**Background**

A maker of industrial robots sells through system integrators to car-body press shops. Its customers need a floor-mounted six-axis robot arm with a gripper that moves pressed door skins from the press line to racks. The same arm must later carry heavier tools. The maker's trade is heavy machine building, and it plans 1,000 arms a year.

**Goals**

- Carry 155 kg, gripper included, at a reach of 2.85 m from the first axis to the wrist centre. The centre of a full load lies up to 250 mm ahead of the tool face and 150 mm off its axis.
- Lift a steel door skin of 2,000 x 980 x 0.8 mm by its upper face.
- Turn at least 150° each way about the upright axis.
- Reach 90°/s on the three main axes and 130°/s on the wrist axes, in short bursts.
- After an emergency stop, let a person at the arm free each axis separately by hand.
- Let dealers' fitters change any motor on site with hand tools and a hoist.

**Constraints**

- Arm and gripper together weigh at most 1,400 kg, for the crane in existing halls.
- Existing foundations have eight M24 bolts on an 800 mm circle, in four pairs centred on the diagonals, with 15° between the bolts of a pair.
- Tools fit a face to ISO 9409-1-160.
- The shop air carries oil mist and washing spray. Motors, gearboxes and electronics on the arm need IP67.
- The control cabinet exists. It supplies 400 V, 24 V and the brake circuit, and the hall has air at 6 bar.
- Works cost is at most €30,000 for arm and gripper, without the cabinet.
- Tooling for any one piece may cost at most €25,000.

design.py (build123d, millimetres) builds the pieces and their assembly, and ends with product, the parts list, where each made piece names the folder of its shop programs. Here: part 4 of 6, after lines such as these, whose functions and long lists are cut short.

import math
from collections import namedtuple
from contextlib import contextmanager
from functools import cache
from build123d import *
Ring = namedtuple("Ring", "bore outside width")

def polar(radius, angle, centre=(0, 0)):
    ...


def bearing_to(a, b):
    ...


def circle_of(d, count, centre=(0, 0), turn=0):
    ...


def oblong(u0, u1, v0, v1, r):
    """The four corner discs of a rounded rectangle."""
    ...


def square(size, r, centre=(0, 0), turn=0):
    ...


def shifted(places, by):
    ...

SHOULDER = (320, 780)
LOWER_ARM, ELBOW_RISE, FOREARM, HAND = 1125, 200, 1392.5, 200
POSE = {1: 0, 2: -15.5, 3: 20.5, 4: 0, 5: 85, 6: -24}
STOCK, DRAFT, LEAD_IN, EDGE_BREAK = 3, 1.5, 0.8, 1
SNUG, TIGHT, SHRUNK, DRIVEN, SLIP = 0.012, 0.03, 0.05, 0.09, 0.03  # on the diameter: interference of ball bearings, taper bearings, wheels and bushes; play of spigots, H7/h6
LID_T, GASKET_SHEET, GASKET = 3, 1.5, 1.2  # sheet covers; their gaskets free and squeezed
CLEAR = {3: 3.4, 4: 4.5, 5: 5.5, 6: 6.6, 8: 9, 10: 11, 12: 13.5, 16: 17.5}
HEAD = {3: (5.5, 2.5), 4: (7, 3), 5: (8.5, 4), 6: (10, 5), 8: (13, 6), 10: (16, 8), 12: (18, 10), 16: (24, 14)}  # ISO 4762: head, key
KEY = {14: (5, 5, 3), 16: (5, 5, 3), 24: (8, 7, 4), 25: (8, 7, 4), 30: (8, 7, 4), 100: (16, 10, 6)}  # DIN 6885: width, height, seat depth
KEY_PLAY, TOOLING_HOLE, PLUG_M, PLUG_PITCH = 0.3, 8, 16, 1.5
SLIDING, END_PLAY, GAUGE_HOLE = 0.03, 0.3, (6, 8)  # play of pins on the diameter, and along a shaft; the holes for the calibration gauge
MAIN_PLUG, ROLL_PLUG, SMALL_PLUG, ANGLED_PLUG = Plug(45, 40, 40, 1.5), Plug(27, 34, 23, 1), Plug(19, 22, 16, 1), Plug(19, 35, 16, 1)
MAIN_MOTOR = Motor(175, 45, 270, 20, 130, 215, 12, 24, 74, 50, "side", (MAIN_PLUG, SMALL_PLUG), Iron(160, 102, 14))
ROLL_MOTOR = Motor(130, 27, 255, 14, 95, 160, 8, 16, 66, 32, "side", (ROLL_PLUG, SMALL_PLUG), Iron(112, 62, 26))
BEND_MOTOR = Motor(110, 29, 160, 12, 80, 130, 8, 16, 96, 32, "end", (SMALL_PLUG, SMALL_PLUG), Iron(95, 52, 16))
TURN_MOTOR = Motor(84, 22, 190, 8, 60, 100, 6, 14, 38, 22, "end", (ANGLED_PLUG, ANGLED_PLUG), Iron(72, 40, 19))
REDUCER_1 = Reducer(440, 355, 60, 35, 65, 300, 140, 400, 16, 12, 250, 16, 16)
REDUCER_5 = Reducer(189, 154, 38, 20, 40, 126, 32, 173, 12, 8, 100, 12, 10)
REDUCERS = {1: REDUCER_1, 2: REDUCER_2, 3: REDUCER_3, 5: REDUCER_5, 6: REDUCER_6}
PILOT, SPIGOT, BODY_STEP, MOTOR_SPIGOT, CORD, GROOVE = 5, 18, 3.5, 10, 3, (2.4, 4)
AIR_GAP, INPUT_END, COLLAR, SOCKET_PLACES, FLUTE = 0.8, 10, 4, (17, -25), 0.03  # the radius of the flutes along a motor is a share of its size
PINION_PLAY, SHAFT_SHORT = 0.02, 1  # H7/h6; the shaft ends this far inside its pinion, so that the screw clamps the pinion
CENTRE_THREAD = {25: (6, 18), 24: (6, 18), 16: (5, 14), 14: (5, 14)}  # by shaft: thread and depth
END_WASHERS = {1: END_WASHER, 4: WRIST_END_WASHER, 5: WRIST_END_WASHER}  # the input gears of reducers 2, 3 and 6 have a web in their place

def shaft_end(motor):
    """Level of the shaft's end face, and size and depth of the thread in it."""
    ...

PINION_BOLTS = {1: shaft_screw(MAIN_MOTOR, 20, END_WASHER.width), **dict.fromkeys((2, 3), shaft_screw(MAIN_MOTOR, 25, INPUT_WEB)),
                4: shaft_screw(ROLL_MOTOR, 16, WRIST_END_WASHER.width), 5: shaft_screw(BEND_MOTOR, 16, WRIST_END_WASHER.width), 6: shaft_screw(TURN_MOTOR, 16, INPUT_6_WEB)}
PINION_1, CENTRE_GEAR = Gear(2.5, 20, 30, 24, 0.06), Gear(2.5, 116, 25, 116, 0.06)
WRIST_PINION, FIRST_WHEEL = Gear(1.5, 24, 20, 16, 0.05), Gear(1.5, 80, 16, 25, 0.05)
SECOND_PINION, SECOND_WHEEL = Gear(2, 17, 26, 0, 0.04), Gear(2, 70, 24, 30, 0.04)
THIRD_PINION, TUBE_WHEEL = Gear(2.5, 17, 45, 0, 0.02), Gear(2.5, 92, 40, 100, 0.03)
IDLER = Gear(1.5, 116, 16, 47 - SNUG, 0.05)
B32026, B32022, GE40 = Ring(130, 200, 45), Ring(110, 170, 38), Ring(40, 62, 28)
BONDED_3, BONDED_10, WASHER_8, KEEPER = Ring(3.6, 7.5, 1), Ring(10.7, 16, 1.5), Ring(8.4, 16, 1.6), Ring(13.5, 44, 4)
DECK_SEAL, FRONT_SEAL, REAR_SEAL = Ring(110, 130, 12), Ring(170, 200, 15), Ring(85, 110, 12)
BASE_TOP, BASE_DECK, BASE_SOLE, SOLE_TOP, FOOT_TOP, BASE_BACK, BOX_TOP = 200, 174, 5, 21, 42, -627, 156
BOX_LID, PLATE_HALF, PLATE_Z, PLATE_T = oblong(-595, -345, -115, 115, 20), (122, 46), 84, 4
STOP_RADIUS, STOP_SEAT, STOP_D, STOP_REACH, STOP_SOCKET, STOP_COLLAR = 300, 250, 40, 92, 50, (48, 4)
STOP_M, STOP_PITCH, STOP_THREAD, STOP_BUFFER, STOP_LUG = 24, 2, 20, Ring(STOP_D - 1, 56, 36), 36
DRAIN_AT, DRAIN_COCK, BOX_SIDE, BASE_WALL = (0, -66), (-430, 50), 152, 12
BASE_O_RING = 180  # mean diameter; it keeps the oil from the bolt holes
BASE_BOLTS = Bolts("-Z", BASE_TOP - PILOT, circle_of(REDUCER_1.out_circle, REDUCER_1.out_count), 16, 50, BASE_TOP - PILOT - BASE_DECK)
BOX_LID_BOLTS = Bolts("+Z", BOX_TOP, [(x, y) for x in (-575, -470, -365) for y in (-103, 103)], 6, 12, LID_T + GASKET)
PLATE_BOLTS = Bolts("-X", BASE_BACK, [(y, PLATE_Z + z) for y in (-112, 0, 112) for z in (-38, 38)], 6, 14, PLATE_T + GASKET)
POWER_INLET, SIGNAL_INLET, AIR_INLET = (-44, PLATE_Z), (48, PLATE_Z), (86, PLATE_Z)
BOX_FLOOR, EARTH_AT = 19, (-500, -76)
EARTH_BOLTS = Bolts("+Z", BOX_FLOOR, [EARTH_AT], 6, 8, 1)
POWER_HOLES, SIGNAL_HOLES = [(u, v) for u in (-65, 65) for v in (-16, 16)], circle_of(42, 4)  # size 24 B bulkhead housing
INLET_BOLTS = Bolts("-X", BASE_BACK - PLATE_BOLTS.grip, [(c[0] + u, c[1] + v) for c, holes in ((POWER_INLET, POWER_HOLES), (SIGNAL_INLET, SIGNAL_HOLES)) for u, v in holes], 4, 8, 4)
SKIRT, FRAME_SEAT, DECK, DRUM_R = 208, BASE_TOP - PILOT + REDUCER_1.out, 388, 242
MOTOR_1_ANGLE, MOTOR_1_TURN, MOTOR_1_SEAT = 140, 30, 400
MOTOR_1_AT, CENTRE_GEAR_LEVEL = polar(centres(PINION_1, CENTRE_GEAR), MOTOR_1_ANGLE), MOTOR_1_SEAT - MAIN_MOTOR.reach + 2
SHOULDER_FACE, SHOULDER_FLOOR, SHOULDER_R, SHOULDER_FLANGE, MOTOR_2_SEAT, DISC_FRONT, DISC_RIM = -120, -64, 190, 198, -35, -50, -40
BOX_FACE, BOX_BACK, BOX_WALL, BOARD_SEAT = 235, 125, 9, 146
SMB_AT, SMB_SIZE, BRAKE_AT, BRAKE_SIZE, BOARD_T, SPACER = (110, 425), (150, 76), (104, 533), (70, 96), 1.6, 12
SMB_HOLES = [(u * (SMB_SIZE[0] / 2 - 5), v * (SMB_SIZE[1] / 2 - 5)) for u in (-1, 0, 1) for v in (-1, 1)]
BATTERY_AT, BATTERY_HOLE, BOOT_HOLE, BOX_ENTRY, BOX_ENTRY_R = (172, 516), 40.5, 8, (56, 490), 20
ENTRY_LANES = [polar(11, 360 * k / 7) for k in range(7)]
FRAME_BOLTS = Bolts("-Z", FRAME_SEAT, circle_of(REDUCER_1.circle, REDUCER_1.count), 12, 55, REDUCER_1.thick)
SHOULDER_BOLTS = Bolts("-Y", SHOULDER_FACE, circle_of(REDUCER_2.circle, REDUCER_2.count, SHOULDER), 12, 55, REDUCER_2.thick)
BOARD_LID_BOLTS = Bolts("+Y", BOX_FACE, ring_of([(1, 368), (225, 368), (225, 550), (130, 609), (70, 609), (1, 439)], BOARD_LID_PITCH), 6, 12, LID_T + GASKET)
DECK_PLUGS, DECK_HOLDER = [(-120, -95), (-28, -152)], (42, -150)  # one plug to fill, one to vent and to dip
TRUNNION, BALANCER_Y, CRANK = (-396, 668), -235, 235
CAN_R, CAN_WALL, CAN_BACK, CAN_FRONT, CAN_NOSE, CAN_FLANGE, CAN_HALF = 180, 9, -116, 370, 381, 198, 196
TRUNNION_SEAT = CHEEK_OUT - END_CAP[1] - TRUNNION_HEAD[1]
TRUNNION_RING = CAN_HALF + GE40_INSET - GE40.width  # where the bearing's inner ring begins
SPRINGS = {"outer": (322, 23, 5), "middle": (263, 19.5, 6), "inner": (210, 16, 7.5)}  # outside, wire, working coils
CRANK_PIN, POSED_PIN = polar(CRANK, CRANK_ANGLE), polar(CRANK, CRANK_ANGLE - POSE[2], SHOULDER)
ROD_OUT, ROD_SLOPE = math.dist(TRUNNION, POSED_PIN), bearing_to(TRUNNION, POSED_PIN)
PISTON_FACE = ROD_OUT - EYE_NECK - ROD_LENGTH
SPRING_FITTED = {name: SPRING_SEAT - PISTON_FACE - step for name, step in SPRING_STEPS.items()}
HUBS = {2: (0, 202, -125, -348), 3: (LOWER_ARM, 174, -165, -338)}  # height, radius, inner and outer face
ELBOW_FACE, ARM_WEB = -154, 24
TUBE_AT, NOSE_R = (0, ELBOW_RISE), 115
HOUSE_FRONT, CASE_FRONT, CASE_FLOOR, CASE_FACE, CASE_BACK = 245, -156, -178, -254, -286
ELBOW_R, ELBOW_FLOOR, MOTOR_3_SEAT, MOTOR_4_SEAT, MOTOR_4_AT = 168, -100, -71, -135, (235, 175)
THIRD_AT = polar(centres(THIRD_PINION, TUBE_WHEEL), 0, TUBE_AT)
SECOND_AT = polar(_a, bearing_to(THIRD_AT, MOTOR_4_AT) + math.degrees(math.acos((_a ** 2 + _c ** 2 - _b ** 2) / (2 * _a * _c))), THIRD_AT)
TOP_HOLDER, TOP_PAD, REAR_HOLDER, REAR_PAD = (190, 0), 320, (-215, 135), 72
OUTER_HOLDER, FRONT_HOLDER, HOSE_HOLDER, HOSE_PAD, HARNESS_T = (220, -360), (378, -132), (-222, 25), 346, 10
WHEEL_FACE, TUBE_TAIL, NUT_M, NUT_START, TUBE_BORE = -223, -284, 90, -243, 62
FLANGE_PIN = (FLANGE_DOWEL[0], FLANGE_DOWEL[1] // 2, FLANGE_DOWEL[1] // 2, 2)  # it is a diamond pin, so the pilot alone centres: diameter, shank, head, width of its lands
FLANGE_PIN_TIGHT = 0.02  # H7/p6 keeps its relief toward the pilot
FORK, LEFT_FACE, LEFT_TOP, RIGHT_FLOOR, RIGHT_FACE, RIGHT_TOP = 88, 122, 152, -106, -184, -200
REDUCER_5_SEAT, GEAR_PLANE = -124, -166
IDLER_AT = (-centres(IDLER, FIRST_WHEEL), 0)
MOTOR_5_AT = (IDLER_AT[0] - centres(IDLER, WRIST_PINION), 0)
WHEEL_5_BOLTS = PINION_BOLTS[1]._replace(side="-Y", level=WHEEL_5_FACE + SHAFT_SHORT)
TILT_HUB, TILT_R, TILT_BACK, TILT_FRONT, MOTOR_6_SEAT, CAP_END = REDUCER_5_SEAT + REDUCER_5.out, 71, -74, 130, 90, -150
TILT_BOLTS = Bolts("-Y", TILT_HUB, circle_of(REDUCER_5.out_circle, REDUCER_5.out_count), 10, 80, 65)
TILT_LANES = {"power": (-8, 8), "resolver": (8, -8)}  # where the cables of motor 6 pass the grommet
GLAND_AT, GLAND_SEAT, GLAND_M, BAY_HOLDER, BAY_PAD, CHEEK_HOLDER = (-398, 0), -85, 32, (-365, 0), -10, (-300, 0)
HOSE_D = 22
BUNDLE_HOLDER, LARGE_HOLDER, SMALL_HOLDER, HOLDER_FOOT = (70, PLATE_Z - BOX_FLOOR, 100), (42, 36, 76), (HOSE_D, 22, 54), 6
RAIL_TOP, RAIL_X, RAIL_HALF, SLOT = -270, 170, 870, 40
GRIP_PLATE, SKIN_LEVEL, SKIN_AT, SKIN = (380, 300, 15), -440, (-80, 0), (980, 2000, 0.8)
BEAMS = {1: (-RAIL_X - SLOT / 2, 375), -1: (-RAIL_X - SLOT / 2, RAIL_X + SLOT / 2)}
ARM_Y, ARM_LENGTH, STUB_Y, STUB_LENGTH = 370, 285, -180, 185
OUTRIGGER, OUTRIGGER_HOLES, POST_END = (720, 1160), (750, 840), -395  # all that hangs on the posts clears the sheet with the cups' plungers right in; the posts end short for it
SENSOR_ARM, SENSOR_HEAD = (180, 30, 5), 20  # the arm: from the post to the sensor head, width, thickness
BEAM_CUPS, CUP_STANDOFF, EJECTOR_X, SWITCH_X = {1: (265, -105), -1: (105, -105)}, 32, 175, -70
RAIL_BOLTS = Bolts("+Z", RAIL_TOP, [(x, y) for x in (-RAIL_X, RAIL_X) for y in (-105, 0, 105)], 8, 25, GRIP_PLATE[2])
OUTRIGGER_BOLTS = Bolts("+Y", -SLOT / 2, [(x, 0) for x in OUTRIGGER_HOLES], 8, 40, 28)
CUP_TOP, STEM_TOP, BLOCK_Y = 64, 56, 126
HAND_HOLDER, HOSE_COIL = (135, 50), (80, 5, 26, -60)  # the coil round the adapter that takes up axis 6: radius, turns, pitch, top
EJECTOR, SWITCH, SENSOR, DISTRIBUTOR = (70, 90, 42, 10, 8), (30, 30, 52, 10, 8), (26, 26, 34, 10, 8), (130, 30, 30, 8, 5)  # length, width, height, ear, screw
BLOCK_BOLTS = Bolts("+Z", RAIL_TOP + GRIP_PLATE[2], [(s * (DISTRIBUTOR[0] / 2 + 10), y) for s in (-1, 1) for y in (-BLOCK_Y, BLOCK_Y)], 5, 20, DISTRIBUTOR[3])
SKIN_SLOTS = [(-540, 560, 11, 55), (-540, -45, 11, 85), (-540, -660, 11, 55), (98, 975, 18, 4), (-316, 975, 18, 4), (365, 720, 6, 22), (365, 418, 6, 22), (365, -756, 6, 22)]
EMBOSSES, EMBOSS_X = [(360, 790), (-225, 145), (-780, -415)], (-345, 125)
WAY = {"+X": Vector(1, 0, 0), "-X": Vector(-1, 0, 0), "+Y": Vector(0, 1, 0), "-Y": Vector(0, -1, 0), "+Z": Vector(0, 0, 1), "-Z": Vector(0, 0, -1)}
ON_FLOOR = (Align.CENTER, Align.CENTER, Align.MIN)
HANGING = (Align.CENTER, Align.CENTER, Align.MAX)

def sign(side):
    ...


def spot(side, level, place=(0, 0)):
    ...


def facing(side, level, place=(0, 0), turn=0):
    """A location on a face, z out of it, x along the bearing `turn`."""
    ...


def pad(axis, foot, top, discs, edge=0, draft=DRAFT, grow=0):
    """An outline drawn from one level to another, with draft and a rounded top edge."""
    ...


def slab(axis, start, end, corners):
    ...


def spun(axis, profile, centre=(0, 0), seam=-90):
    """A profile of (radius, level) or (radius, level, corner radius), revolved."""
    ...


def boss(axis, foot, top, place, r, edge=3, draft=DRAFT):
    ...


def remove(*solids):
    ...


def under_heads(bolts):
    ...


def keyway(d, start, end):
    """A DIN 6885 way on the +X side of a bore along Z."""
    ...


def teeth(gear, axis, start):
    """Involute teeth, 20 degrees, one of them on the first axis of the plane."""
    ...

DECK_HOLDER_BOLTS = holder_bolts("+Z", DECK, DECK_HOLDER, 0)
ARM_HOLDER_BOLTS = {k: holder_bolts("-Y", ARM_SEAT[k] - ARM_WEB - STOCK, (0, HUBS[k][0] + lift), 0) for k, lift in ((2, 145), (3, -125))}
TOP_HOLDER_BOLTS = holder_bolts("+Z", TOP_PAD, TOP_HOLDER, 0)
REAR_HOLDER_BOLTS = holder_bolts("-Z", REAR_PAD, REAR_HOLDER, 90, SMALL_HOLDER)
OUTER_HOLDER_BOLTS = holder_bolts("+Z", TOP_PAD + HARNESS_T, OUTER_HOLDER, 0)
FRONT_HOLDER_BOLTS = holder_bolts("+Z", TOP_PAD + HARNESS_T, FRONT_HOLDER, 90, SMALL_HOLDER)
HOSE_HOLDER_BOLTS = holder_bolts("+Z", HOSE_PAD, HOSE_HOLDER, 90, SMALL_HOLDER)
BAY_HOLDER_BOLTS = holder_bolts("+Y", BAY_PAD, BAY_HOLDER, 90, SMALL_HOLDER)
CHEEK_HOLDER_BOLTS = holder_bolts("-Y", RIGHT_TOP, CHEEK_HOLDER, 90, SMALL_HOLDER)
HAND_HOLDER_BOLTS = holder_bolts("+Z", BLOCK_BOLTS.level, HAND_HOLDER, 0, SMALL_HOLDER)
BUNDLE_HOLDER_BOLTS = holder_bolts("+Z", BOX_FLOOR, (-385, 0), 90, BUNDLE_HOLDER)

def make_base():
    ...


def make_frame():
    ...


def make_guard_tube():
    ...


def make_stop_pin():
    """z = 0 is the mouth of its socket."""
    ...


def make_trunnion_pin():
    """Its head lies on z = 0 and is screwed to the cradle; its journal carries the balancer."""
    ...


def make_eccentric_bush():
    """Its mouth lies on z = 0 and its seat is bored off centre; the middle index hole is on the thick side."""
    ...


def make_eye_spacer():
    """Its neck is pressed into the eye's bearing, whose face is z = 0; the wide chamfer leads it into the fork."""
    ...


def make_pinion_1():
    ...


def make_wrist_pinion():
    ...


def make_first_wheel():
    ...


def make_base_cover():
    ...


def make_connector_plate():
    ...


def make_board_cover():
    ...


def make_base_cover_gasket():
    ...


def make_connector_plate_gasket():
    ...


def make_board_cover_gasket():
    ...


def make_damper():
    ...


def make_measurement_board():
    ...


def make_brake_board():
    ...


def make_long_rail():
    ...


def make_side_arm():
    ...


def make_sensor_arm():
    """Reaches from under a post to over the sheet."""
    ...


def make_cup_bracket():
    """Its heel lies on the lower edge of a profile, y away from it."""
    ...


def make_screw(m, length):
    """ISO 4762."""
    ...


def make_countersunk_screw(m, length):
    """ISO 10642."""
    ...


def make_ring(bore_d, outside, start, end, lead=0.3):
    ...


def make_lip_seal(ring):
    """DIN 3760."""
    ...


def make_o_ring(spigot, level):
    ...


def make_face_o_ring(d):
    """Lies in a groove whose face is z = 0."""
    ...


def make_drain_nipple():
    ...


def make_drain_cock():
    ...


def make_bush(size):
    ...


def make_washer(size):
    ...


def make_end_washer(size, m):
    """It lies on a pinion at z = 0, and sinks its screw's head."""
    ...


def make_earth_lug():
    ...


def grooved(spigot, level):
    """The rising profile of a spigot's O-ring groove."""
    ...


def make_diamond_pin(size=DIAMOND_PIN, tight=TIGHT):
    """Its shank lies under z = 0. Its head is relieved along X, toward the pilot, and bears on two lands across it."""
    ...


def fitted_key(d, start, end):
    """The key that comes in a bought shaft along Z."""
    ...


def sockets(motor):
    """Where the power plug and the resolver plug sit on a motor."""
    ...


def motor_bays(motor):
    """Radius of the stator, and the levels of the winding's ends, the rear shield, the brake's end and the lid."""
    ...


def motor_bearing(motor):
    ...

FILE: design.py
@cache
def make_rotor(motor):
    _, front, back, *_ = motor_bays(motor)
    r, shaft, journal_r = motor.iron.rotor / 2, (motor.shaft - PINION_PLAY) / 2, motor_bearing(motor).bore / 2 - 0.03
    end, m, depth = shaft_end(motor)
    with BuildPart() as rotor:
        add(spun("Z", [(0, end), (shaft - 1, end), (shaft, end + 1), (shaft, motor.seat - motor.reach), (journal_r, motor.seat - motor.reach), (journal_r, front + 8), (r, front + 8),
                       (r, back - 8), (journal_r, back - 8), (journal_r, motor.length - 12), (0, motor.length - 12)]))
        fitted_key(motor.shaft, end + 2, end + motor.seat - 2)
        plain_holes([(0, 0)], m, end, end + depth)
    return rotor.part


def make_brake(motor):
    r, _, _, shield, end, _ = motor_bays(motor)
    return make_ring(motor_bearing(motor).bore + 0.6, 2 * r, shield, end, 1)


def make_resolver(motor):
    end = motor_bays(motor)[4]
    return make_ring(motor_bearing(motor).bore + 0.6, 52, end, end + 18, 1)


def make_motor_bearing(motor):
    ring = motor_bearing(motor)
    return make_ring(ring.bore, ring.outside, 0, ring.width)


@cache
def make_plug(plug):
    """A keyed round plug whose coupling screws into the motor's socket."""
    r, length = plug.d / 2, plug.length
    return spun("Z", [(0, -5), (plug.m / 2, -5), (plug.m / 2, 0), (r, 0), (r, 0.45 * length), (r - 1.5, 0.5 * length), (r - 1.5, length - 4), (r - 4, length), (0, length)])


def main_bearing(reducer):
    """The size and the two levels of a reducer's angular contact bearings."""
    width = round(0.06 * reducer.carrier) + 4
    return Ring(reducer.carrier - 2 * (reducer.carrier // 28), reducer.carrier + 12, width), (2 - reducer.back, reducer.out - 16 - width)


def plain_holes(places, d, start, end):
    remove(*(boss("Z", start, end, p, d / 2, 0, 0) for p in places))


def make_reducer_case(reducer):
    """Seating face on z = 0, output toward +z."""
    ring, (low, high) = main_bearing(reducer)
    r, body, pins = (reducer.spigot - SLIP) / 2, reducer.spigot / 2 - BODY_STEP, ring.bore / 2 + 1
    with BuildPart() as case:
        add(spun("Z", [(ring.outside / 2, -reducer.back), (body, -reducer.back), (body, -SPIGOT), (r - 1, -SPIGOT), (r, 1 - SPIGOT), *grooved(reducer.spigot, -SPIGOT / 2), (r, 0), (reducer.flange / 2, 0),
                       (reducer.flange / 2, reducer.thick), (body, reducer.thick), (body, reducer.out - 7), (ring.outside / 2, reducer.out - 7), (ring.outside / 2, high), (pins, high),
                       (pins, low + ring.width), (ring.outside / 2, low + ring.width)]))
        plain_holes(circle_of(reducer.circle, reducer.count), CLEAR[reducer.m], -0.1, reducer.thick + 0.1)
    return case.part


def make_reducer_output(reducer):
    ring, (low, high) = main_bearing(reducer)
    r, neck, hole, shoulder = (reducer.carrier - SLIP) / 2, ring.bore / 2 - 0.04, reducer.hole / 2, high + ring.width + 0.05
    middle = [(hole, reducer.out), (hole, INPUT_END + 0.2)] if reducer is REDUCER_1 else [(0, reducer.out), (0, INPUT_END + 0.2)]
    if reducer in (REDUCER_1, REDUCER_5):  # these carry their own input shafts
        middle += [(hole + COLLAR + 0.2, INPUT_END + 0.2), (hole + COLLAR + 0.2, -0.1), (hole, -0.1)]
    else:
        middle += [(hole, INPUT_END + 0.2)]
    hold_flange = [(neck - 4, low), (neck - 4, -reducer.back), (r, -reducer.back), (r, low - 0.05), (neck, low - 0.05)]
    places = circle_of(reducer.out_circle, reducer.out_count)
    with BuildPart() as carrier:
        add(spun("Z", [(hole, low), *hold_flange, (neck, shoulder), (r, shoulder), (r, reducer.out - 1), (r - 1, reducer.out), *middle]))
        if reducer is REDUCER_5:
            plain_holes(places, CLEAR[reducer.out_m], low, reducer.out)
            plain_holes(places, HEAD[reducer.out_m][0] + 0.6, -reducer.back, reducer.out - TILT_BOLTS.grip)
        else:
            plain_holes(places, reducer.out_m, reducer.out - 2 * reducer.out_m, reducer.out)
    return carrier.part


def make_input_gear(motor, seats_apart, bolts):
    """The reducer's input gear, in the frame of the motor whose shaft carries it. Its screw's head is sunk in its end."""
    r, top = motor.shaft * 0.86, motor.seat - motor.reach
    with BuildPart() as gear:
        add(spun("Z", [(0, -seats_apart - INPUT_END), (r - 1, -seats_apart - INPUT_END), (r, 1 - seats_apart - INPUT_END), (r, top), (motor.shaft / 2, top), (motor.shaft / 2, -motor.reach - 1), (0, -motor.reach - 1)]))
        keyway(motor.shaft, -motor.reach, top)
        plain_holes(bolts.places, CLEAR[bolts.m], under_heads(bolts), bolts.level)
        plain_holes(bolts.places, HEAD[bolts.m][0] + 2, -seats_apart - INPUT_END, under_heads(bolts))
    return gear.part


def make_input_shaft():
    """Its key is square-ended, DIN 6885 B, and bears over its whole length in the narrow wheel."""
    r, seat, shoulder = REDUCER_5.hole / 2 - 0.03, (FIRST_WHEEL.bore - PINION_PLAY) / 2, GEAR_PLANE - REDUCER_5_SEAT
    end, (m, deep), (width, height, depth) = WHEEL_5_BOLTS.level - REDUCER_5_SEAT, CENTRE_THREAD[FIRST_WHEEL.bore], KEY[FIRST_WHEEL.bore]
    with BuildPart() as shaft:
        add(spun("Z", [(0, end), (seat - 1, end), (seat, end + 1), (seat, shoulder), (r, shoulder), (r, 0), (r + COLLAR, 0), (r + COLLAR, INPUT_END), (0, INPUT_END)]))
        with Locations((FIRST_WHEEL.bore / 2 - depth + height / 2, 0, (end + shoulder) / 2)):
            Box(height, width, shoulder - end - 1)
        plain_holes([(0, 0)], m, end, end + deep)
    return shaft.part


def make_centre_gear():
    tip, hub = CENTRE_GEAR.module * (CENTRE_GEAR.teeth + 2) / 2, REDUCER_1.hole / 2 - 0.04
    seat, hole = FRAME_SEAT - CENTRE_GEAR_LEVEL, CENTRE_GEAR.bore / 2
    with BuildPart() as gear:
        add(spun("Z", [(hole, seat - INPUT_END), (hub + COLLAR, seat - INPUT_END), (hub + COLLAR, seat), (hub, seat), (hub, -9.9), (hub + 10, -9.9), (hub + 10, 0), (tip, 0), (tip, CENTRE_GEAR.width), (hole, CENTRE_GEAR.width)]))
        teeth(CENTRE_GEAR, "Z", 0)
    return gear.part


def make_lock_nut():
    """KMK 18, with a locking insert."""
    with BuildPart() as nut:
        add(make_ring(NUT_M, 120, 0, 18, 1))
        with PolarLocations(60, 4):
            Box(8, 10, 40, mode=Mode.SUBTRACT)
    return nut.part


@cache
def make_nut(m, flats, height):
    with BuildPart() as nut:
        with BuildSketch():
            RegularPolygon(flats / 2, 6, major_radius=False)
            Circle(m / 2, mode=Mode.SUBTRACT)
        extrude(amount=height)
    return nut.part


@cache
def make_oil_plug():
    with BuildPart() as plug:
        add(spun("Z", [(0, -12), (PLUG_M / 2, -12), (PLUG_M / 2, 0), (10.5, 0), (10.5, 4), (10, 4.5), (0, 4.5)]))
        with BuildSketch(Plane.XY.offset(4.5)):
            RegularPolygon(4, 6, major_radius=False)
        extrude(amount=-7, mode=Mode.SUBTRACT)
    return plug.part


def coil_room(name):
    outside, wire, _ = SPRINGS[name]
    with BuildPart() as spring:
        Cylinder(outside / 2, SPRING_FITTED[name], align=ON_FLOOR)
        Hole(outside / 2 - wire)
    return spring.part


def make_outer_spring():
    return coil_room("outer")


def make_middle_spring():
    return coil_room("middle")


def make_inner_spring():
    return coil_room("inner")


@cache
def make_holder(size):
    """A hinged conduit holder; the conduit runs along Y."""
    hole, height, apart = size
    with BuildPart() as holder:
        add(pad("Z", 0, HOLDER_FOOT, [(-apart / 2, 0, 10), (apart / 2, 0, 10)], draft=0))
        add(pad("Y", -9, 9, [(0, height, hole / 2 + 5), (-hole / 3, 4, 3), (hole / 3, 4, 3)], draft=0))
        remove(boss("Y", -11, 11, (0, height), hole / 2, 0, 0))
        plain_holes([(-apart / 2, 0), (apart / 2, 0)], CLEAR[6], 0, HOLDER_FOOT)
    return holder.part


def make_power_inlet():
    with BuildPart() as inlet:
        add(pad("Z", 0, 4, oblong(-70, 70, -21.5, 21.5, 4), draft=0))
        add(pad("Z", -16, 28, oblong(-53, 53, -17, 17, 3), draft=0))
        remove(pad("Z", 10, 28, oblong(-50, 50, -14, 14, 2), draft=0))
        plain_holes(POWER_HOLES, CLEAR[4], 0, 4)
    return inlet.part


def make_signal_inlet():
    with BuildPart() as inlet:
        add(pad("Z", 0, 4, square(39, 4), draft=0))
        add(spun("Z", [(0, -16), (13.5, -16), (13.5, 22), (11, 22), (11, 8), (0, 8)]))
        plain_holes(SIGNAL_HOLES, CLEAR[4], 0, 4)
    return inlet.part


def make_air_inlet():
    return spun("Z", [(3, -16), (8, -16), (8, 0), (11, 0), (11, 8), (6, 8), (6, 26), (3, 26)])


def make_battery():
    """A panel-mounted holder with its lithium cell."""
    r = (BATTERY_HOLE - 0.5) / 2
    return spun("Z", [(0, -66), (r - 1, -66), (r - 1, -14), (r, -14), (r, 0), (r + 5, 0), (r + 4, 9, 4), (0, 9)])


@cache
def make_boot():
    """Seals a brake button's hole; its stem stands over the switch."""
    r = BOOT_HOLE / 2
    return spun("Z", [(0, -9.5), (1.5, -9.5), (1.5, -4.2), (r, -4.2), (r + 0.6, -3), (r, -3), (r, 0), (r + 1.5, 0), (r + 1, 2.5, 1.5), (0, 2.5)])


def make_grommet():
    """Its groove takes the back wall of the board box, whose outer face is z = 0."""
    r, wall = BOX_ENTRY_R, BOX_WALL
    with BuildPart() as grommet:
        add(spun("Z", [(0, -4), (r - 1, -4), (r + 1.5, 0), (r, 0), (r, wall), (r + 4, wall), (r + 4, wall + 4, 2), (0, wall + 4)]))
        plain_holes([(0, 0), *ENTRY_LANES], RESOLVER_D, -4, wall + 4)
    return grommet.part


@cache
def make_spacer(stud):
    """A hexagon spacer, tapped M3; with a stud, or tapped at both ends."""
    with BuildPart() as spacer:
        add(make_nut(3, 5.5, SPACER))
        if stud:
            add(boss("Z", -stud, 4, (0, 0), 1.5, 0, 0))
    return spacer.part


@cache
def make_slot_nut():
    """Lies along X under the lips of a slot whose face is z = 0."""
    with BuildPart() as nut:
        add(slab("X", -11, 11, [(-6.8, -4.5), (-6.8, -7.5), (-4.5, -10), (4.5, -10), (6.8, -7.5), (6.8, -4.5), (3.8, -4.5), (3.8, -2), (-3.8, -2), (-3.8, -4.5)]))
        plain_holes([(0, 0)], 8, -11, 0)
    return nut.part


@cache
def make_plunger():
    """A sprung stem; its collar lies under z = 0."""
    coils = [p for k in range(7) for p in ((5, -50 + 5 * k), (8, -48.5 + 5 * k), (5, -47 + 5 * k))]
    return spun("Z", [(2, -CUP_TOP - 8), (5, -CUP_TOP - 8), (5, -CUP_TOP), (11, -CUP_TOP), (11, -53), (5, -53), *coils, (5, -12), (12, -12), (12, 0), (8, 0), (8, 26), (5, 26), (5, 38), (8, 38), (8, STEM_TOP), (2, STEM_TOP)])


@cache
def make_cup():
    lip = SKIN_LEVEL - RAIL_TOP + 2 * SLOT
    return spun("Z", [(5, -CUP_TOP), (14, -CUP_TOP), (16, lip + 15), (30, lip + 11, 8), (40, lip + 1), (40, lip), (35, lip), (27, lip + 7, 6), (5, lip + 10)])


@cache
def make_block(long, wide, high, grip, m):
    """A valve or sensor body with a fixing ear at each end."""
    with BuildPart() as block:
        add(pad("Z", 0, grip, oblong(-long / 2 - 20, long / 2 + 20, -10, 10, 4), draft=0))
        add(pad("Z", 0, high, oblong(-long / 2, long / 2, -wide / 2, wide / 2, 4), 2, draft=0))
        plain_holes([(-long / 2 - 10, 0), (long / 2 + 10, 0)], CLEAR[m], 0, grip)
    return block.part


@cache
def make_sensor_head():
    """The threaded end of a light guide; its collar lies under z = 0."""
    return spun("Z", [(0, -6), (6, -6), (6, 0), (4, 0), (4, SENSOR_HEAD), (0, SENSOR_HEAD)])


def make_door_skin():
    wide, long, thick = SKIN
    with BuildPart() as skin:
        with Locations(SKIN_AT):
            Box(wide, long, thick, align=HANGING)
        for span in EMBOSSES:  # a raised bead round each field
            field = oblong(*EMBOSS_X, *span, 48)
            for level, mode in ((0, Mode.ADD), (-1.2 * thick, Mode.SUBTRACT)):
                add(pad("Z", level, level + 9, field, draft=55) - pad("Z", level, level + 9, field, draft=-55, grow=-42), mode=mode)
        remove(*(pad("Z", -2, 1, oblong(x - u, x + u, y - v, y + v, 3), draft=0) for x, y, u, v in SKIN_SLOTS))
    return skin.part


BASE = Rot(0, 0, 180)
FRAME = BASE * Rot(0, 0, POSE[1])
ARM = FRAME * Pos(SHOULDER[0], 0, SHOULDER[1]) * Rot(0, POSE[2], 0)
HOUSE = ARM * Pos(0, 0, LOWER_ARM) * Rot(0, POSE[3], 0)
TUBE = HOUSE * Pos(0, 0, ELBOW_RISE) * Rot(POSE[4], 0, 0)
WRIST = TUBE * Pos(FOREARM, 0, 0)
TILT = WRIST * Rot(0, POSE[5], 0)
TOOL = TILT * Rot(POSE[6], 0, 0)
GRIP = TOOL * Pos(HAND, 0, 0) * Rot(0, -90, 0)
CAN = FRAME * Pos(TRUNNION[0], BALANCER_Y, TRUNNION[1]) * Rot(0, -ROD_SLOPE, 0)
PISTON = CAN * facing("+X", PISTON_FACE)
FRAMES = {"base": BASE, "frame": FRAME, "lower arm": ARM, "arm housing": HOUSE, "forearm": WRIST, "tilt": TILT, "hand": GRIP}


def meshed(gear, at, tooth, other, other_at):
    """The bearing of a tooth of `other` when `gear` has one at the bearing `tooth`."""
    line = bearing_to(at, other_at)
    return line + 180 + ((line - tooth) * gear.teeth + 180) / other.teeth


PINION_1_TURN = meshed(CENTRE_GEAR, (0, 0), 0, PINION_1, MOTOR_1_AT)
THIRD_TURN = meshed(TUBE_WHEEL, TUBE_AT, POSE[4], THIRD_PINION, THIRD_AT)
SECOND_TURN = meshed(SECOND_WHEEL, THIRD_AT, THIRD_TURN, SECOND_PINION, SECOND_AT)
PINION_4_TURN = meshed(FIRST_WHEEL, SECOND_AT, SECOND_TURN, WRIST_PINION, MOTOR_4_AT)
IDLER_TURN = meshed(FIRST_WHEEL, (0, 0), 0, IDLER, IDLER_AT)
PINION_5_TURN = meshed(IDLER, IDLER_AT, IDLER_TURN, WRIST_PINION, MOTOR_5_AT)
SECOND_SHAFT = HOUSE * Pos(0, *SECOND_AT) * Rot(SECOND_TURN, 0, 0)
THIRD_SHAFT = HOUSE * Pos(0, *THIRD_AT) * Rot(THIRD_TURN, 0, 0)

# axis: frame, side, seat, place, bearing of the sockets, bearing of the key
MOUNTS = {1: (FRAME, "+Z", MOTOR_1_SEAT, MOTOR_1_AT, MOTOR_1_TURN, PINION_1_TURN), 2: (FRAME, "+Y", MOTOR_2_SEAT, SHOULDER, 180, 0), 3: (HOUSE, "+Y", MOTOR_3_SEAT, (0, 0), 0, 0),
          4: (HOUSE, "+X", MOTOR_4_SEAT, MOTOR_4_AT, -90, PINION_4_TURN), 5: (WRIST, "+Y", -FORK, MOTOR_5_AT, 0, PINION_5_TURN), 6: (TILT, "-X", MOTOR_6_SEAT, (0, 0), 0, 0)}

MOTORS = {1: MAIN_MOTOR, 2: MAIN_MOTOR, 3: MAIN_MOTOR, 4: ROLL_MOTOR, 5: BEND_MOTOR, 6: TURN_MOTOR}
MOTOR_AT = {k: frame * facing(side, seat, place, turn) for k, (frame, side, seat, place, turn, _) in MOUNTS.items()}
ROTOR_AT = {k: frame * facing(side, seat, place, turn) for k, (frame, side, seat, place, _, turn) in MOUNTS.items()}
CASE_AT = {1: FRAME * facing("-Z", FRAME_SEAT), 2: FRAME * facing("-Y", SHOULDER_FACE, SHOULDER), 3: HOUSE * facing("-Y", ELBOW_FACE), 5: WRIST * facing("+Y", REDUCER_5_SEAT), 6: TILT * facing("+X", TILT_FRONT)}
OUTPUT_AT = {1: BASE * facing("-Z", FRAME_SEAT), 2: ARM * facing("-Y", SHOULDER_FACE), 3: ARM * facing("-Y", ELBOW_FACE, (0, LOWER_ARM)), 5: TILT * facing("+Y", REDUCER_5_SEAT), 6: TOOL * facing("+X", TILT_FRONT)}
TRUNNIONS = [FRAME * facing(side, BALANCER_Y + sign(side) * TRUNNION_SEAT, TRUNNION) for side in ("+Y", "-Y")]
PIVOTS = [*(at * Pos(0, 0, TRUNNION_RING - TRUNNION_SEAT) for at in TRUNNIONS), ARM * facing("+Y", BALANCER_Y - GE40.width / 2, CRANK_PIN)]
NOSE = CAN * facing("+X", CAN_NOSE)
SHAFT_ENDS, SHAFT_SEATS = ((("+X", CASE_FLOOR), ("-X", CASE_FACE - play)) for play in (0, END_PLAY))
SMB = FRAME * facing("+Y", BOARD_SEAT + SPACER, SMB_AT)
BRAKE_BOARD = FRAME * facing("+Y", BOX_FACE + GASKET - SPACER - BOARD_T, BRAKE_AT)
LARGE_HOLDERS = [(FRAME, DECK_HOLDER_BOLTS), (ARM, ARM_HOLDER_BOLTS[2]), (ARM, ARM_HOLDER_BOLTS[3]), (HOUSE, TOP_HOLDER_BOLTS), (HOUSE, OUTER_HOLDER_BOLTS)]
SMALL_HOLDERS = [(HOUSE, REAR_HOLDER_BOLTS), (HOUSE, HOSE_HOLDER_BOLTS), (HOUSE, FRONT_HOLDER_BOLTS), (WRIST, BAY_HOLDER_BOLTS), (WRIST, CHEEK_HOLDER_BOLTS), (GRIP, HAND_HOLDER_BOLTS)]
HOLDERS = [*LARGE_HOLDERS, *SMALL_HOLDERS, (BASE, BUNDLE_HOLDER_BOLTS)]

RAIL_MIDDLE, RAIL_UNDER, RAIL_SIDE = RAIL_TOP - SLOT, RAIL_TOP - 2 * SLOT, RAIL_X + SLOT / 2
SLOT_LEVELS = (RAIL_TOP - SLOT / 2, RAIL_UNDER + SLOT / 2)
SIDE_ARMS = [(1, ARM_Y), (-1, ARM_Y), (-1, -ARM_Y)]
POSTS = [(-RAIL_SIDE - SLOT / 2, OUTRIGGER[1] - SLOT / 2, RAIL_MIDDLE), (RAIL_SIDE + ARM_LENGTH - SLOT / 2, ARM_Y, RAIL_UNDER)]
CUP_SEATS = [(x, s * (RAIL_HALF + SLOT), s) for s in (1, -1) for x in BEAM_CUPS[s]] + [(300, ARM_Y + SLOT / 2, 1), (330, STUB_Y - SLOT / 2, -1), (-430, ARM_Y + SLOT / 2, 1), (-430, -ARM_Y - SLOT / 2, -1)]
BRACKETS = [Pos(x, y, RAIL_UNDER) * Rot(0, 0, 90 - 90 * s) for x, y, s in CUP_SEATS]
STEMS = [bracket * Pos(0, CUP_STANDOFF, 0) for bracket in BRACKETS]
EJECTOR_AT = facing("+Y", RAIL_HALF + SLOT, (EJECTOR_X, SLOT_LEVELS[1]))
SWITCH_AT = facing("+Z", RAIL_TOP, (SWITCH_X, RAIL_HALF + SLOT / 2))
SENSOR_AT = facing("-X", POSTS[0][0] - SLOT / 2, (POSTS[0][1], POST_END + 36), 90)
SENSOR_ARMS = [Pos(x, y, POST_END - SENSOR_ARM[2]) * Rot(0, 0, turn) for (x, y, _), turn in zip(POSTS, (-90, -150))]
SENSOR_HEADS = [at * Pos(SENSOR_ARM[0], 0, 0) for at in SENSOR_ARMS]
EARS = [at * Pos(s * (size[0] / 2 + 10), 0, 0) for at, size in [(EJECTOR_AT, EJECTOR), (SWITCH_AT, SWITCH), (SENSOR_AT, SENSOR)] for s in (-1, 1)]
BRACKET_NUTS = [bracket * facing("+Y", 0, (0, SLOT / 2)) for bracket in BRACKETS]
OUTRIGGER_NUTS = [facing("-X", -RAIL_SIDE, (y, SLOT_LEVELS[0])) for y in OUTRIGGER_HOLES]
SLOT_NUTS = [*(facing("+Z", RAIL_TOP, p, 90) for p in RAIL_BOLTS.places), *OUTRIGGER_NUTS, *BRACKET_NUTS, *EARS]
BEAM_AT = {s: GRIP * Pos(0, s * (RAIL_HALF + SLOT / 2), RAIL_MIDDLE) for s in BEAMS}
PROFILE_SCREWS = [*(facing("-X" if s > 0 else "+X", s * (RAIL_SIDE - SLOT), (y, z)) for s, y in [*SIDE_ARMS, (1, STUB_Y)] for z in SLOT_LEVELS), facing("+Z", RAIL_TOP, POSTS[0])]
POST_SCREW, OUTRIGGER_SCREWS, ON_WASHER = facing("+Z", RAIL_TOP, POSTS[1]), [at * Pos(0, 0, OUTRIGGER_BOLTS.grip) for at in OUTRIGGER_NUTS], Pos(0, 0, WASHER_8.width)


def screws(frame, bolts, lift=0):
    return [frame * facing(bolts.side, under_heads(bolts), p) * Pos(0, 0, lift) * make_screw(bolts.m, bolts.length) for p in bolts.places]


def washers(frame, bolts, size):
    return [frame * facing(bolts.side, under_heads(bolts), p) * make_washer(size) for p in bolts.places]


def flange_dowel(frame, side, level, place):
    return frame * facing(side, level, place, bearing_to(place, (0, 0))) * make_diamond_pin(FLANGE_PIN, FLANGE_PIN_TIGHT)


def squeezed(frame, bolts):
    """Where the gasket under a cover lies."""
    side = {"X": "+X", "Y": "-Y", "Z": "+Z"}[bolts.side[1]]
    return frame * facing(side, bolts.level + sign(bolts.side) * GASKET / 2 - sign(side) * GASKET_SHEET / 2)


def holder(frame, bolts, size):
    a, b = bolts.places
    return frame * facing(bolts.side, bolts.level, ((a[0] + b[0]) / 2, (a[1] + b[1]) / 2), bearing_to(a, b)) * make_holder(size)


def end_washer(k):
    return ROTOR_AT[k] * facing("-Z", -MOTORS[k].reach) * make_end_washer(END_WASHERS[k], PINION_BOLTS[k].m)


def pinion_screw(k):
    bolts, make = PINION_BOLTS[k], make_countersunk_screw if k in END_WASHERS else make_screw
    return ROTOR_AT[k] * facing(bolts.side, under_heads(bolts)) * make(bolts.m, bolts.length)


def motor_bearings(*axes):
    return [MOTOR_AT[k] * Pos(0, 0, z) * make_motor_bearing(MOTORS[k]) for k in axes for z in (0, motor_bays(MOTORS[k])[2])]


def motor_o_ring(k):
    return MOTOR_AT[k] * make_o_ring(MOTORS[k].spigot, -MOTOR_SPIGOT / 2)


def main_bearings(k):
    ring, levels = main_bearing(REDUCERS[k])
    return [CASE_AT[k] * Pos(0, 0, z) * make_ring(ring.bore, ring.outside, 0, ring.width) for z in levels]


def output_seal(k):
    """Flush with the case, its open side toward the oil."""
    return CASE_AT[k] * facing("-Z", REDUCERS[k].out - 7) * make_lip_seal(Ring(REDUCERS[k].carrier, REDUCERS[k].carrier + 12, 8))


def reducer_o_ring(k):
    return CASE_AT[k] * make_o_ring(REDUCERS[k].spigot, -SPIGOT / 2)


def point(frame, *p):
    return (frame * Pos(*p)).position


def way(frame, side):
    return point(frame, *WAY[side]) - frame.position


# ======== Cable ways. A way is a list of corners (body, point); each corner becomes as wide a bend as its legs allow.
def on(body, *points, frame=None):
    return [(body, point(frame or FRAMES[body], *p)) for p in points]


def between(a, b, share=0.5):
    return a[0], a[1] + (b[1] - a[1]) * share


def beside(corners, offset):
    """The way of one cable in a bundle that follows the corners."""
    legs = [(b[1] - a[1]).normalized() for a, b in zip(corners, corners[1:])]
    shift = Plane((0, 0, 0), z_dir=legs[0]).from_local_coords((*offset, 0))
    moved = [shift]
    for before, after in zip(legs, legs[1:]):
        mitre = (before + after).normalized()
        moved.append(shift - before * (shift.dot(mitre) / before.dot(mitre)))
        shift = moved[-1] - after * moved[-1].dot(after)
    return [(body, p + by) for (body, p), by in zip(corners, [*moved, shift])]


def cable(d, corners, finish="black rubber", widest=320):
    legs = [b[1] - a[1] for a, b in zip(corners, corners[1:])]
    sharp = [0, *(math.tan(math.radians(a.get_angle(b)) / 2) for a, b in zip(legs, legs[1:])), 0]
    room = [0.96 * leg.length / (a + b + 1e-9) for leg, a, b in zip(legs, sharp, sharp[1:])]
    through = [[*corners[0], legs[0].normalized()]]
    for k, (body, p) in enumerate(corners[1:-1]):
        reach, a, b = max(min(room[k], room[k + 1], widest) * sharp[k + 1], 0.1), legs[k].normalized(), legs[k + 1].normalized()
        through += [[body, p - a * reach, a], [body, p + b * reach, b]]
    return {"d": d, "finish": finish, "through": [*through, [*corners[-1], legs[-1].normalized()]]}


MOTOR_BODY = {1: "frame", 2: "frame", 3: "arm housing", 4: "arm housing", 5: "forearm", 6: "tilt"}
POWER_D, RESOLVER_D, AIR_D = {1: 14, 2: 14, 3: 14, 4: 10, 5: 8, 6: 8}, 6.5, 8
SMB_PLUGS = {**{f"resolver {k}": (23 * (k - 3.5), 25) for k in MOTORS}, "link": (-62, -6), "battery": (65, -22)}
BRAKE_PLUG = (0, 38)


def plugged(k, which, straight):
    """The last corner and the end of a cable at a motor's power (0) or resolver (1) plug."""
    length = MOTORS[k].plugs[which].length
    return on(MOTOR_BODY[k], (0, 0, length + straight), (0, 0, length), frame=MOTOR_AT[k] * sockets(MOTORS[k])[which])


HOSE_ARCH = [(230, -98, 400), (60, -42, 454), (-70, 0, 440)]  # the tool hose's bow over the arm housing, inboard of the lower arm


def tool_hose():
    """From the harness bracket over the elbow to the forearm's tail and through it, so that axis 4 only twists it, over 1.2 m."""
    lift, lane, (r, turns, pitch, top) = SMALL_HOLDER[1], -HOSE_D / 2 - 1, HOSE_COIL
    (x, y), high, out, low = HOSE_HOLDER, HOSE_PAD + lift, RIGHT_TOP - lift, BLOCK_BOLTS.level + lift
    coil = [(*polar(r * math.sqrt(2), 45 + 90 * k), top - k * pitch / 4) for k in range(4 * turns - 1)]
    (u, v), level, branch = FRONT_HOLDER, FRONT_HOLDER_BOLTS.level + lift, OUTER_HOLDER[1] + 75
    return (on("arm housing", (OUTER_HOLDER[0] + 8, branch, OUTER_HOLDER_BOLTS.level + LARGE_HOLDER[1]), (u + 88, branch, level), (u + 88, v, level), (u - 52, v, level), *HOSE_ARCH, (x + 48, y, high), (-378, y, high),
               (-378, lane, ELBOW_RISE), (CASE_BACK - 8, lane, ELBOW_RISE))
            + on("forearm", (-900, lane, 0), (GLAND_AT[0], lane, 0), (GLAND_AT[0], GLAND_SEAT + 4, 0), (GLAND_AT[0], out, 0), (GLAND_AT[0] + 70, out, 0), (-150, out, 0), (90, out - 70, 0))
            + on("hand", (r, -300, top + 10), *coil, (HAND_HOLDER[0], -r, low), (HAND_HOLDER[0], 0, low), (HAND_HOLDER[0], HAND_HOLDER[1] + 12, low)))


def clock_spring(kind, y):
    """A cable of motor 6 lies in a loose spiral under the wrist cover, which takes up axis 5, and is held in the trunnion by the grommet."""
    first, (u, v) = 120, TILT_LANES[kind]
    sweep_angle = (first - bearing_to((0, 0), (u, v)) + POSE[5] + 50) % 360 + 540
    count = round(sweep_angle / 60)
    turns = [spot("Y", y, polar(90 - 36 * k / count, first - sweep_angle * k / count)) for k in range(count + 1)]
    return on("forearm", (-312, y, 60), *turns) + on("tilt", (u, y, v), (u, 73, v))


def harness():
    """All cables of the robot."""
    lift, low, bay = LARGE_HOLDER[1], REAR_PAD - SMALL_HOLDER[1], BAY_PAD + SMALL_HOLDER[1]
    inside = {k: ARM_HOLDER_BOLTS[k].level - lift for k in HUBS}
    riser = on("base", (-450, 0, PLATE_Z), (-400, 0, PLATE_Z), (0, 0, PLATE_Z), (0, 0, BASE_DECK + 10)) + on("frame", (0, 0, 372))
    deck = on("frame", (*DECK_HOLDER, DECK + lift))
    (x, y), level = OUTER_HOLDER, OUTER_HOLDER_BOLTS.level + lift
    loop = on("arm housing", (-130, -440, 25), (-345, -430, 110), (-345, -450, 400), (x, y - 165, level), (x, y - 12, level), (x, y + 20, level))  # lies wholly outboard of the lower arm
    across = on("arm housing", (x, y + 130, level), (TOP_HOLDER[0], -80, TOP_PAD + lift), (TOP_HOLDER[0], 12, TOP_PAD + lift))
    shoulder = deck + on("frame", (DECK_HOLDER[0], -400, DECK + lift), (250, -410, 560), (SHOULDER[0], -410, SHOULDER[1]))
    trunk = (shoulder
             + on("lower arm", (0, inside[2], 0), (0, inside[2], 270), (40, -215, 520), (20, -215, 700), (0, inside[3] + 6, 860), (0, inside[3], LOWER_ARM)) + on("arm housing", (0, -440, 0)) + loop + across)
    conduit = on("arm housing", (TOP_HOLDER[0], 150, 250), (185, 200, 130), (135, 290, 5), (10, 280, -40), (-105, 232, 0), (-165, REAR_HOLDER[1], low), (-210, REAR_HOLDER[1], low),
               (-405, REAR_HOLDER[1], low), (-470, -35, 75), (-400, bay, ELBOW_RISE), (CASE_BACK - 8, bay, ELBOW_RISE)) + on("forearm", (-900, bay, 0), (BAY_HOLDER[0] + 10, bay, 0))
    to_wrist, hose = conduit + on("forearm", (-322, bay, 0), (-322, 80, 0)), tool_hose()
    lanes = {"power 3": (0, 0), **dict(zip(("power 4", "resolver 3", "resolver 4", "power 5", "resolver 5", "power 6", "resolver 6", "air", "tool"), circle_of(28, 9)))}
    rising = {**lanes, "power 1": polar(28, 140), "power 2": polar(28, 100), "link": polar(26, 60), "brakes": polar(26, 20)}
    quad = dict(zip(("power 5", "resolver 5", "power 6", "resolver 6"), circle_of(11, 4)))

    def from_inlet(name, inlet, aside=0):
        return on("base", (INLET_BOLTS.level + 16, inlet[0] + aside, inlet[1]), (-540, inlet[0] + aside, inlet[1])) + beside(riser, rising[name])

    def from_board(name):
        (u, v), (a, b) = SMB_PLUGS[name], shifted(ENTRY_LANES, BOX_ENTRY)[list(SMB_PLUGS).index(name)]
        return on("frame", (u, v, BOARD_T + 7), (u, v, 42), frame=SMB) + on("frame", (a, 200, b), (a, 146, b), (a, 118, b), (a, 75, b))

    def onward(name):
        lane = beside(trunk, lanes[name])
        return [("frame", lane[0][1] + way(FRAME, "+Y") * 45), *lane]

    def under_cap(u, v):
        """From the trunnion of axis 5 along the side of motor 6 and into a plug on its back."""
        x, y, z = MOTOR_6_SEAT - TURN_MOTOR.length - ANGLED_PLUG.length + 7, TURN_MOTOR.size / 2 + 4.5, math.copysign(TURN_MOTOR.size / 2 - 25, v)
        return on("tilt", (u, y, v), (x + 25, y, v), (x, y, v), (x, 8, z))

    def to_motor(kind, k):
        name, which = f"{kind} {k}", int(kind == "resolver")
        lane = onward(name) if k > 2 else []
        over = lane[:-1] + [("arm housing", lane[-1][1] + way(HOUSE, "+Y") * (130 + 8 * which))] if lane else []
        return {1: lambda: on("frame", *([(45, 40, 560), (50, 150, 690)] if which else [(0, 30, 470), (30, 40, 600), (110, 130, 720)])) + plugged(1, which, 40),
                2: lambda: on("frame", *([(40, 70, 640), (70, 170, 735)] if which else [(0, 28, 470), (15, 100, 620), (30, 195, 785)])) + plugged(2, which, 70),
                3: lambda: over + on("arm housing", (245 - 14 * which, 160, 120)) + plugged(3, which, 85),
                4: lambda: over + on("arm housing", (240 - 14 * which, 190, 110), (190, 235 + 30 * which - 15, 10)) + plugged(4, which, 60),
                5: lambda: over + beside(to_wrist, quad[name]) + on("forearm", (-320, 132, 4 - 12 * which)) + plugged(5, which, 38),
                6: lambda: over + beside(to_wrist, quad[name]) + on("forearm", (-329, 140 - 10 * which, 0)) + clock_spring(kind, 140 - 10 * which) + under_cap(*TILT_LANES[kind])}[k]()

    def to_hand(name, lane):
        return onward(name)[:-len(across)] + beside(hose, lane)

    top = BLOCK_BOLTS.level + DISTRIBUTOR[2]
    ways = [cable(POWER_D[k], from_inlet(f"power {k}", POWER_INLET, 15 * k - 50) + on("frame", *[(0, 0, 445)] * (k > 2)) + to_motor("power", k)) for k in MOTORS]
    ways += [cable(RESOLVER_D, from_board(f"resolver {k}") + to_motor("resolver", k)) for k in MOTORS]
    ways += [cable(RESOLVER_D, from_inlet("link", SIGNAL_INLET, -5) + on("frame", (10, 20, 470)) + from_board("link")[::-1]),
             cable(RESOLVER_D, from_inlet("brakes", POWER_INLET, 49) + on("frame", (20, 10, 470), *(spot("Y", y, BOX_ENTRY) for y in (75, 118, 146, 180)))
                   + on("frame", (*BRAKE_PLUG, -41), (*BRAKE_PLUG, -7), frame=BRAKE_BOARD)),
             cable(3, on("frame", (BATTERY_AT[0], 215, BATTERY_AT[1] - 19), (BATTERY_AT[0], 215, 470)) + on("frame", (*SMB_PLUGS["battery"], 40), (*SMB_PLUGS["battery"], BOARD_T + 7), frame=SMB), "red plastic"),
             cable(AIR_D, from_inlet("air", AIR_INLET) + on("frame", (0, 0, 445)) + to_hand("air", (3.5, 0)) + on("hand", (135, 170, -233), (135, 300, -255), (EJECTOR_X, 780, -258), (EJECTOR_X, 860, -215), (EJECTOR_X, 932, -215), (EJECTOR_X, 932, -285)), "blue plastic"),
             cable(RESOLVER_D, from_inlet("tool", SIGNAL_INLET, 5) + on("frame", (0, 0, 445)) + to_hand("tool", (-4, 0)) + on("hand", (135, 100, -233), (135, 100, -170), (135, -BLOCK_Y, -170), (50, -BLOCK_Y, -170), (50, -BLOCK_Y, top))),
             cable(5, on("base", (INLET_BOLTS.level + 16, -93, PLATE_Z), (-585, -93, PLATE_Z), (-560, EARTH_AT[1], BOX_FLOOR + 3.6), (EARTH_AT[0] - 20, EARTH_AT[1], BOX_FLOOR + 3.6)), "green plastic"),
             cable(14, on("base", (*DRAIN_AT, BASE_DECK - STOCK - 10), (*DRAIN_AT, DRAIN_COCK[1]), (DRAIN_COCK[0], -72, DRAIN_COCK[1]), (DRAIN_COCK[0], 14 - BOX_SIDE, DRAIN_COCK[1])), widest=45),  # drains gearbox 1
             # The protection hoses
             cable(76, riser[-2:], "dark grey rubber"), cable(42, [*shoulder[:-1], between(*shoulder[-2:])]), cable(42, loop), cable(42, [between(loop[-1], across[0]), *across]),
             cable(HOSE_D, conduit, "dark grey rubber"), cable(40, [between(*hose[3:5], 0.15), *hose[4:7], between(*hose[6:8], 0.85)]), cable(HOSE_D, [between(*hose[:2], 0.3), *hose[1:]])]
    return ways


def gripper_lines():
    """Vacuum hoses and sensor leads along the rails."""
    top, run = BLOCK_BOLTS.level + DISTRIBUTOR[2], RAIL_TOP + 8

    def lead(d, start, end, finish):
        x, y, z = end
        lane = math.copysign(RAIL_X - 15 + abs(start[0]) / 2, x)
        return cable(d, on("hand", (*start, top), (*start, top + 45), (lane, start[1] + math.copysign(60, y - start[1]), top + 10), (lane, y - math.copysign(130, y - start[1]), run + 22 * (abs(y) < 400)),
                           (x, y, max(z, RAIL_TOP) + 45), end), finish, 6 * d)

    stems = sorted((point(at, 0, 0, STEM_TOP) for at in STEMS), key=lambda p: p.X)
    ends = [point(SWITCH_AT, 7, 0, SWITCH[2]), *stems, point(EJECTOR_AT, 20, -EJECTOR[1] / 2, 22)]
    hoses = [lead(8, (12 * k - 54, BLOCK_Y), end, "blue plastic") for k, end in enumerate(ends)]
    wired = [point(SWITCH_AT, -7, 0, SWITCH[2]), *(point(EJECTOR_AT, x, 2 - EJECTOR[1] / 2, 34) for x in (-28, -14))]
    (x, y, z), under = point(SENSOR_AT, 0, 0, 20), RAIL_UNDER - 9
    to_sensor = on("hand", (-50, -BLOCK_Y, top), (-50, -BLOCK_Y, top + 45), (-RAIL_SIDE, -60, top + 10), (-RAIL_SIDE, 200, run), (-RAIL_SIDE - SLOT / 2, y - 120, run), (x, y - 50, run), (x, y, RAIL_MIDDLE), (x, y, z + SENSOR[0] / 2))
    guides = [on("hand", (x + aside, y - SENSOR[1] / 2, under), (x + aside, head.Y + 90, under), (head.X, head.Y, under), head)
              for aside, head in zip((6, -6), (point(at, 0, 0, SENSOR_HEAD) for at in SENSOR_HEADS))]
    return hoses + [lead(4.5, (22 * k - 28, -BLOCK_Y), end, "black rubber") for k, end in enumerate(wired)] + [cable(4.5, corners, widest=30) for corners in (to_sensor, *guides)]


if __name__ == "__main__":
    first_wheel, wrist_pinion, damper, trunnion_pin, eye_spacer = make_first_wheel(), make_wrist_pinion(), make_damper(), make_trunnion_pin(), make_eye_spacer()
    long_rail, side_arm, sensor_arm, cup_bracket = make_long_rail(), make_side_arm(), make_sensor_arm(), make_cup_bracket()
    thin_nut, eccentric_bush = make_nut(16, 24, 8), make_eccentric_bush()
    assembly = Compound(children=[
        BASE * make_base(),  # Base-1
        BASE * make_guard_tube(),  # Guard tube-1
        squeezed(BASE, BOX_LID_BOLTS) * make_base_cover_gasket(),  # Base cover gasket-1
        BASE * Pos(0, 0, BOX_TOP + GASKET) * make_base_cover(),  # Base cover-1
        squeezed(BASE, PLATE_BOLTS) * make_connector_plate_gasket(),  # Connector plate gasket-1
        BASE * facing("+X", INLET_BOLTS.level) * make_connector_plate(),  # Connector plate-1
        BASE * facing("-X", INLET_BOLTS.level, POWER_INLET) * make_power_inlet(),  # Power inlet-1
        BASE * facing("-X", INLET_BOLTS.level, SIGNAL_INLET) * make_signal_inlet(),  # Signal inlet-1
        BASE * facing("-X", INLET_BOLTS.level, AIR_INLET) * make_air_inlet(),  # Air inlet-1
        BASE * facing("+X", BASE_BACK - GASKET, AIR_INLET) * thin_nut,  # Air inlet nut-1
        BASE * Pos(0, 0, BASE_BOLTS.level) * make_face_o_ring(BASE_O_RING),  # Base O ring-1
        BASE * facing("-Z", BASE_DECK - STOCK, DRAIN_AT) * make_drain_nipple(),  # Drain nipple-1
        BASE * facing("-Y", -BOX_SIDE, DRAIN_COCK) * make_drain_cock(),  # Drain cock-1
        BASE * facing("+Z", EARTH_BOLTS.level, EARTH_AT) * make_earth_lug(),  # Earth lug-1
        *screws(BASE, EARTH_BOLTS),  # Earth screw
        *screws(BASE, BASE_BOLTS),  # Base screw
        *screws(BASE, BOX_LID_BOLTS),  # Base cover screw
        *screws(BASE, PLATE_BOLTS),  # Connector plate screw
        *screws(BASE, INLET_BOLTS),  # Inlet screw

        FRAME * make_frame(),  # Frame-1
        FRAME * Pos(STOP_RADIUS, 0, STOP_SEAT) * make_stop_pin(),  # Stop pin-1
        FRAME * Pos(STOP_RADIUS, 0, STOP_SEAT - STOP_REACH + STOP_COLLAR[1]) * make_bush(STOP_BUFFER),  # Stop buffer-1
        FRAME * facing("-Z", DECK - 2) * make_lip_seal(DECK_SEAL),  # Deck seal-1
        ROTOR_AT[1] * Pos(0, 0, -MAIN_MOTOR.reach) * make_pinion_1(),  # Axis 1 pinion-1
        *screws(FRAME, FRAME_BOLTS),  # Frame screw
        *screws(FRAME, SHOULDER_BOLTS),  # Shoulder screw
        squeezed(FRAME, BOARD_LID_BOLTS) * make_board_cover_gasket(),  # Board cover gasket-1
        FRAME * facing("-Y", under_heads(BOARD_LID_BOLTS)) * make_board_cover(),  # Board cover-1
        *screws(FRAME, BOARD_LID_BOLTS),  # Board cover screw
        FRAME * facing("+Y", BOX_BACK, BOX_ENTRY) * make_grommet(),  # Cable grommet-1
        SMB * make_measurement_board(),  # Measurement board-1
        BRAKE_BOARD * make_brake_board(),  # Brake release board-1
        *[SMB * Pos(*p, -SPACER) * make_spacer(6) for p in SMB_HOLES],  # Stud spacer
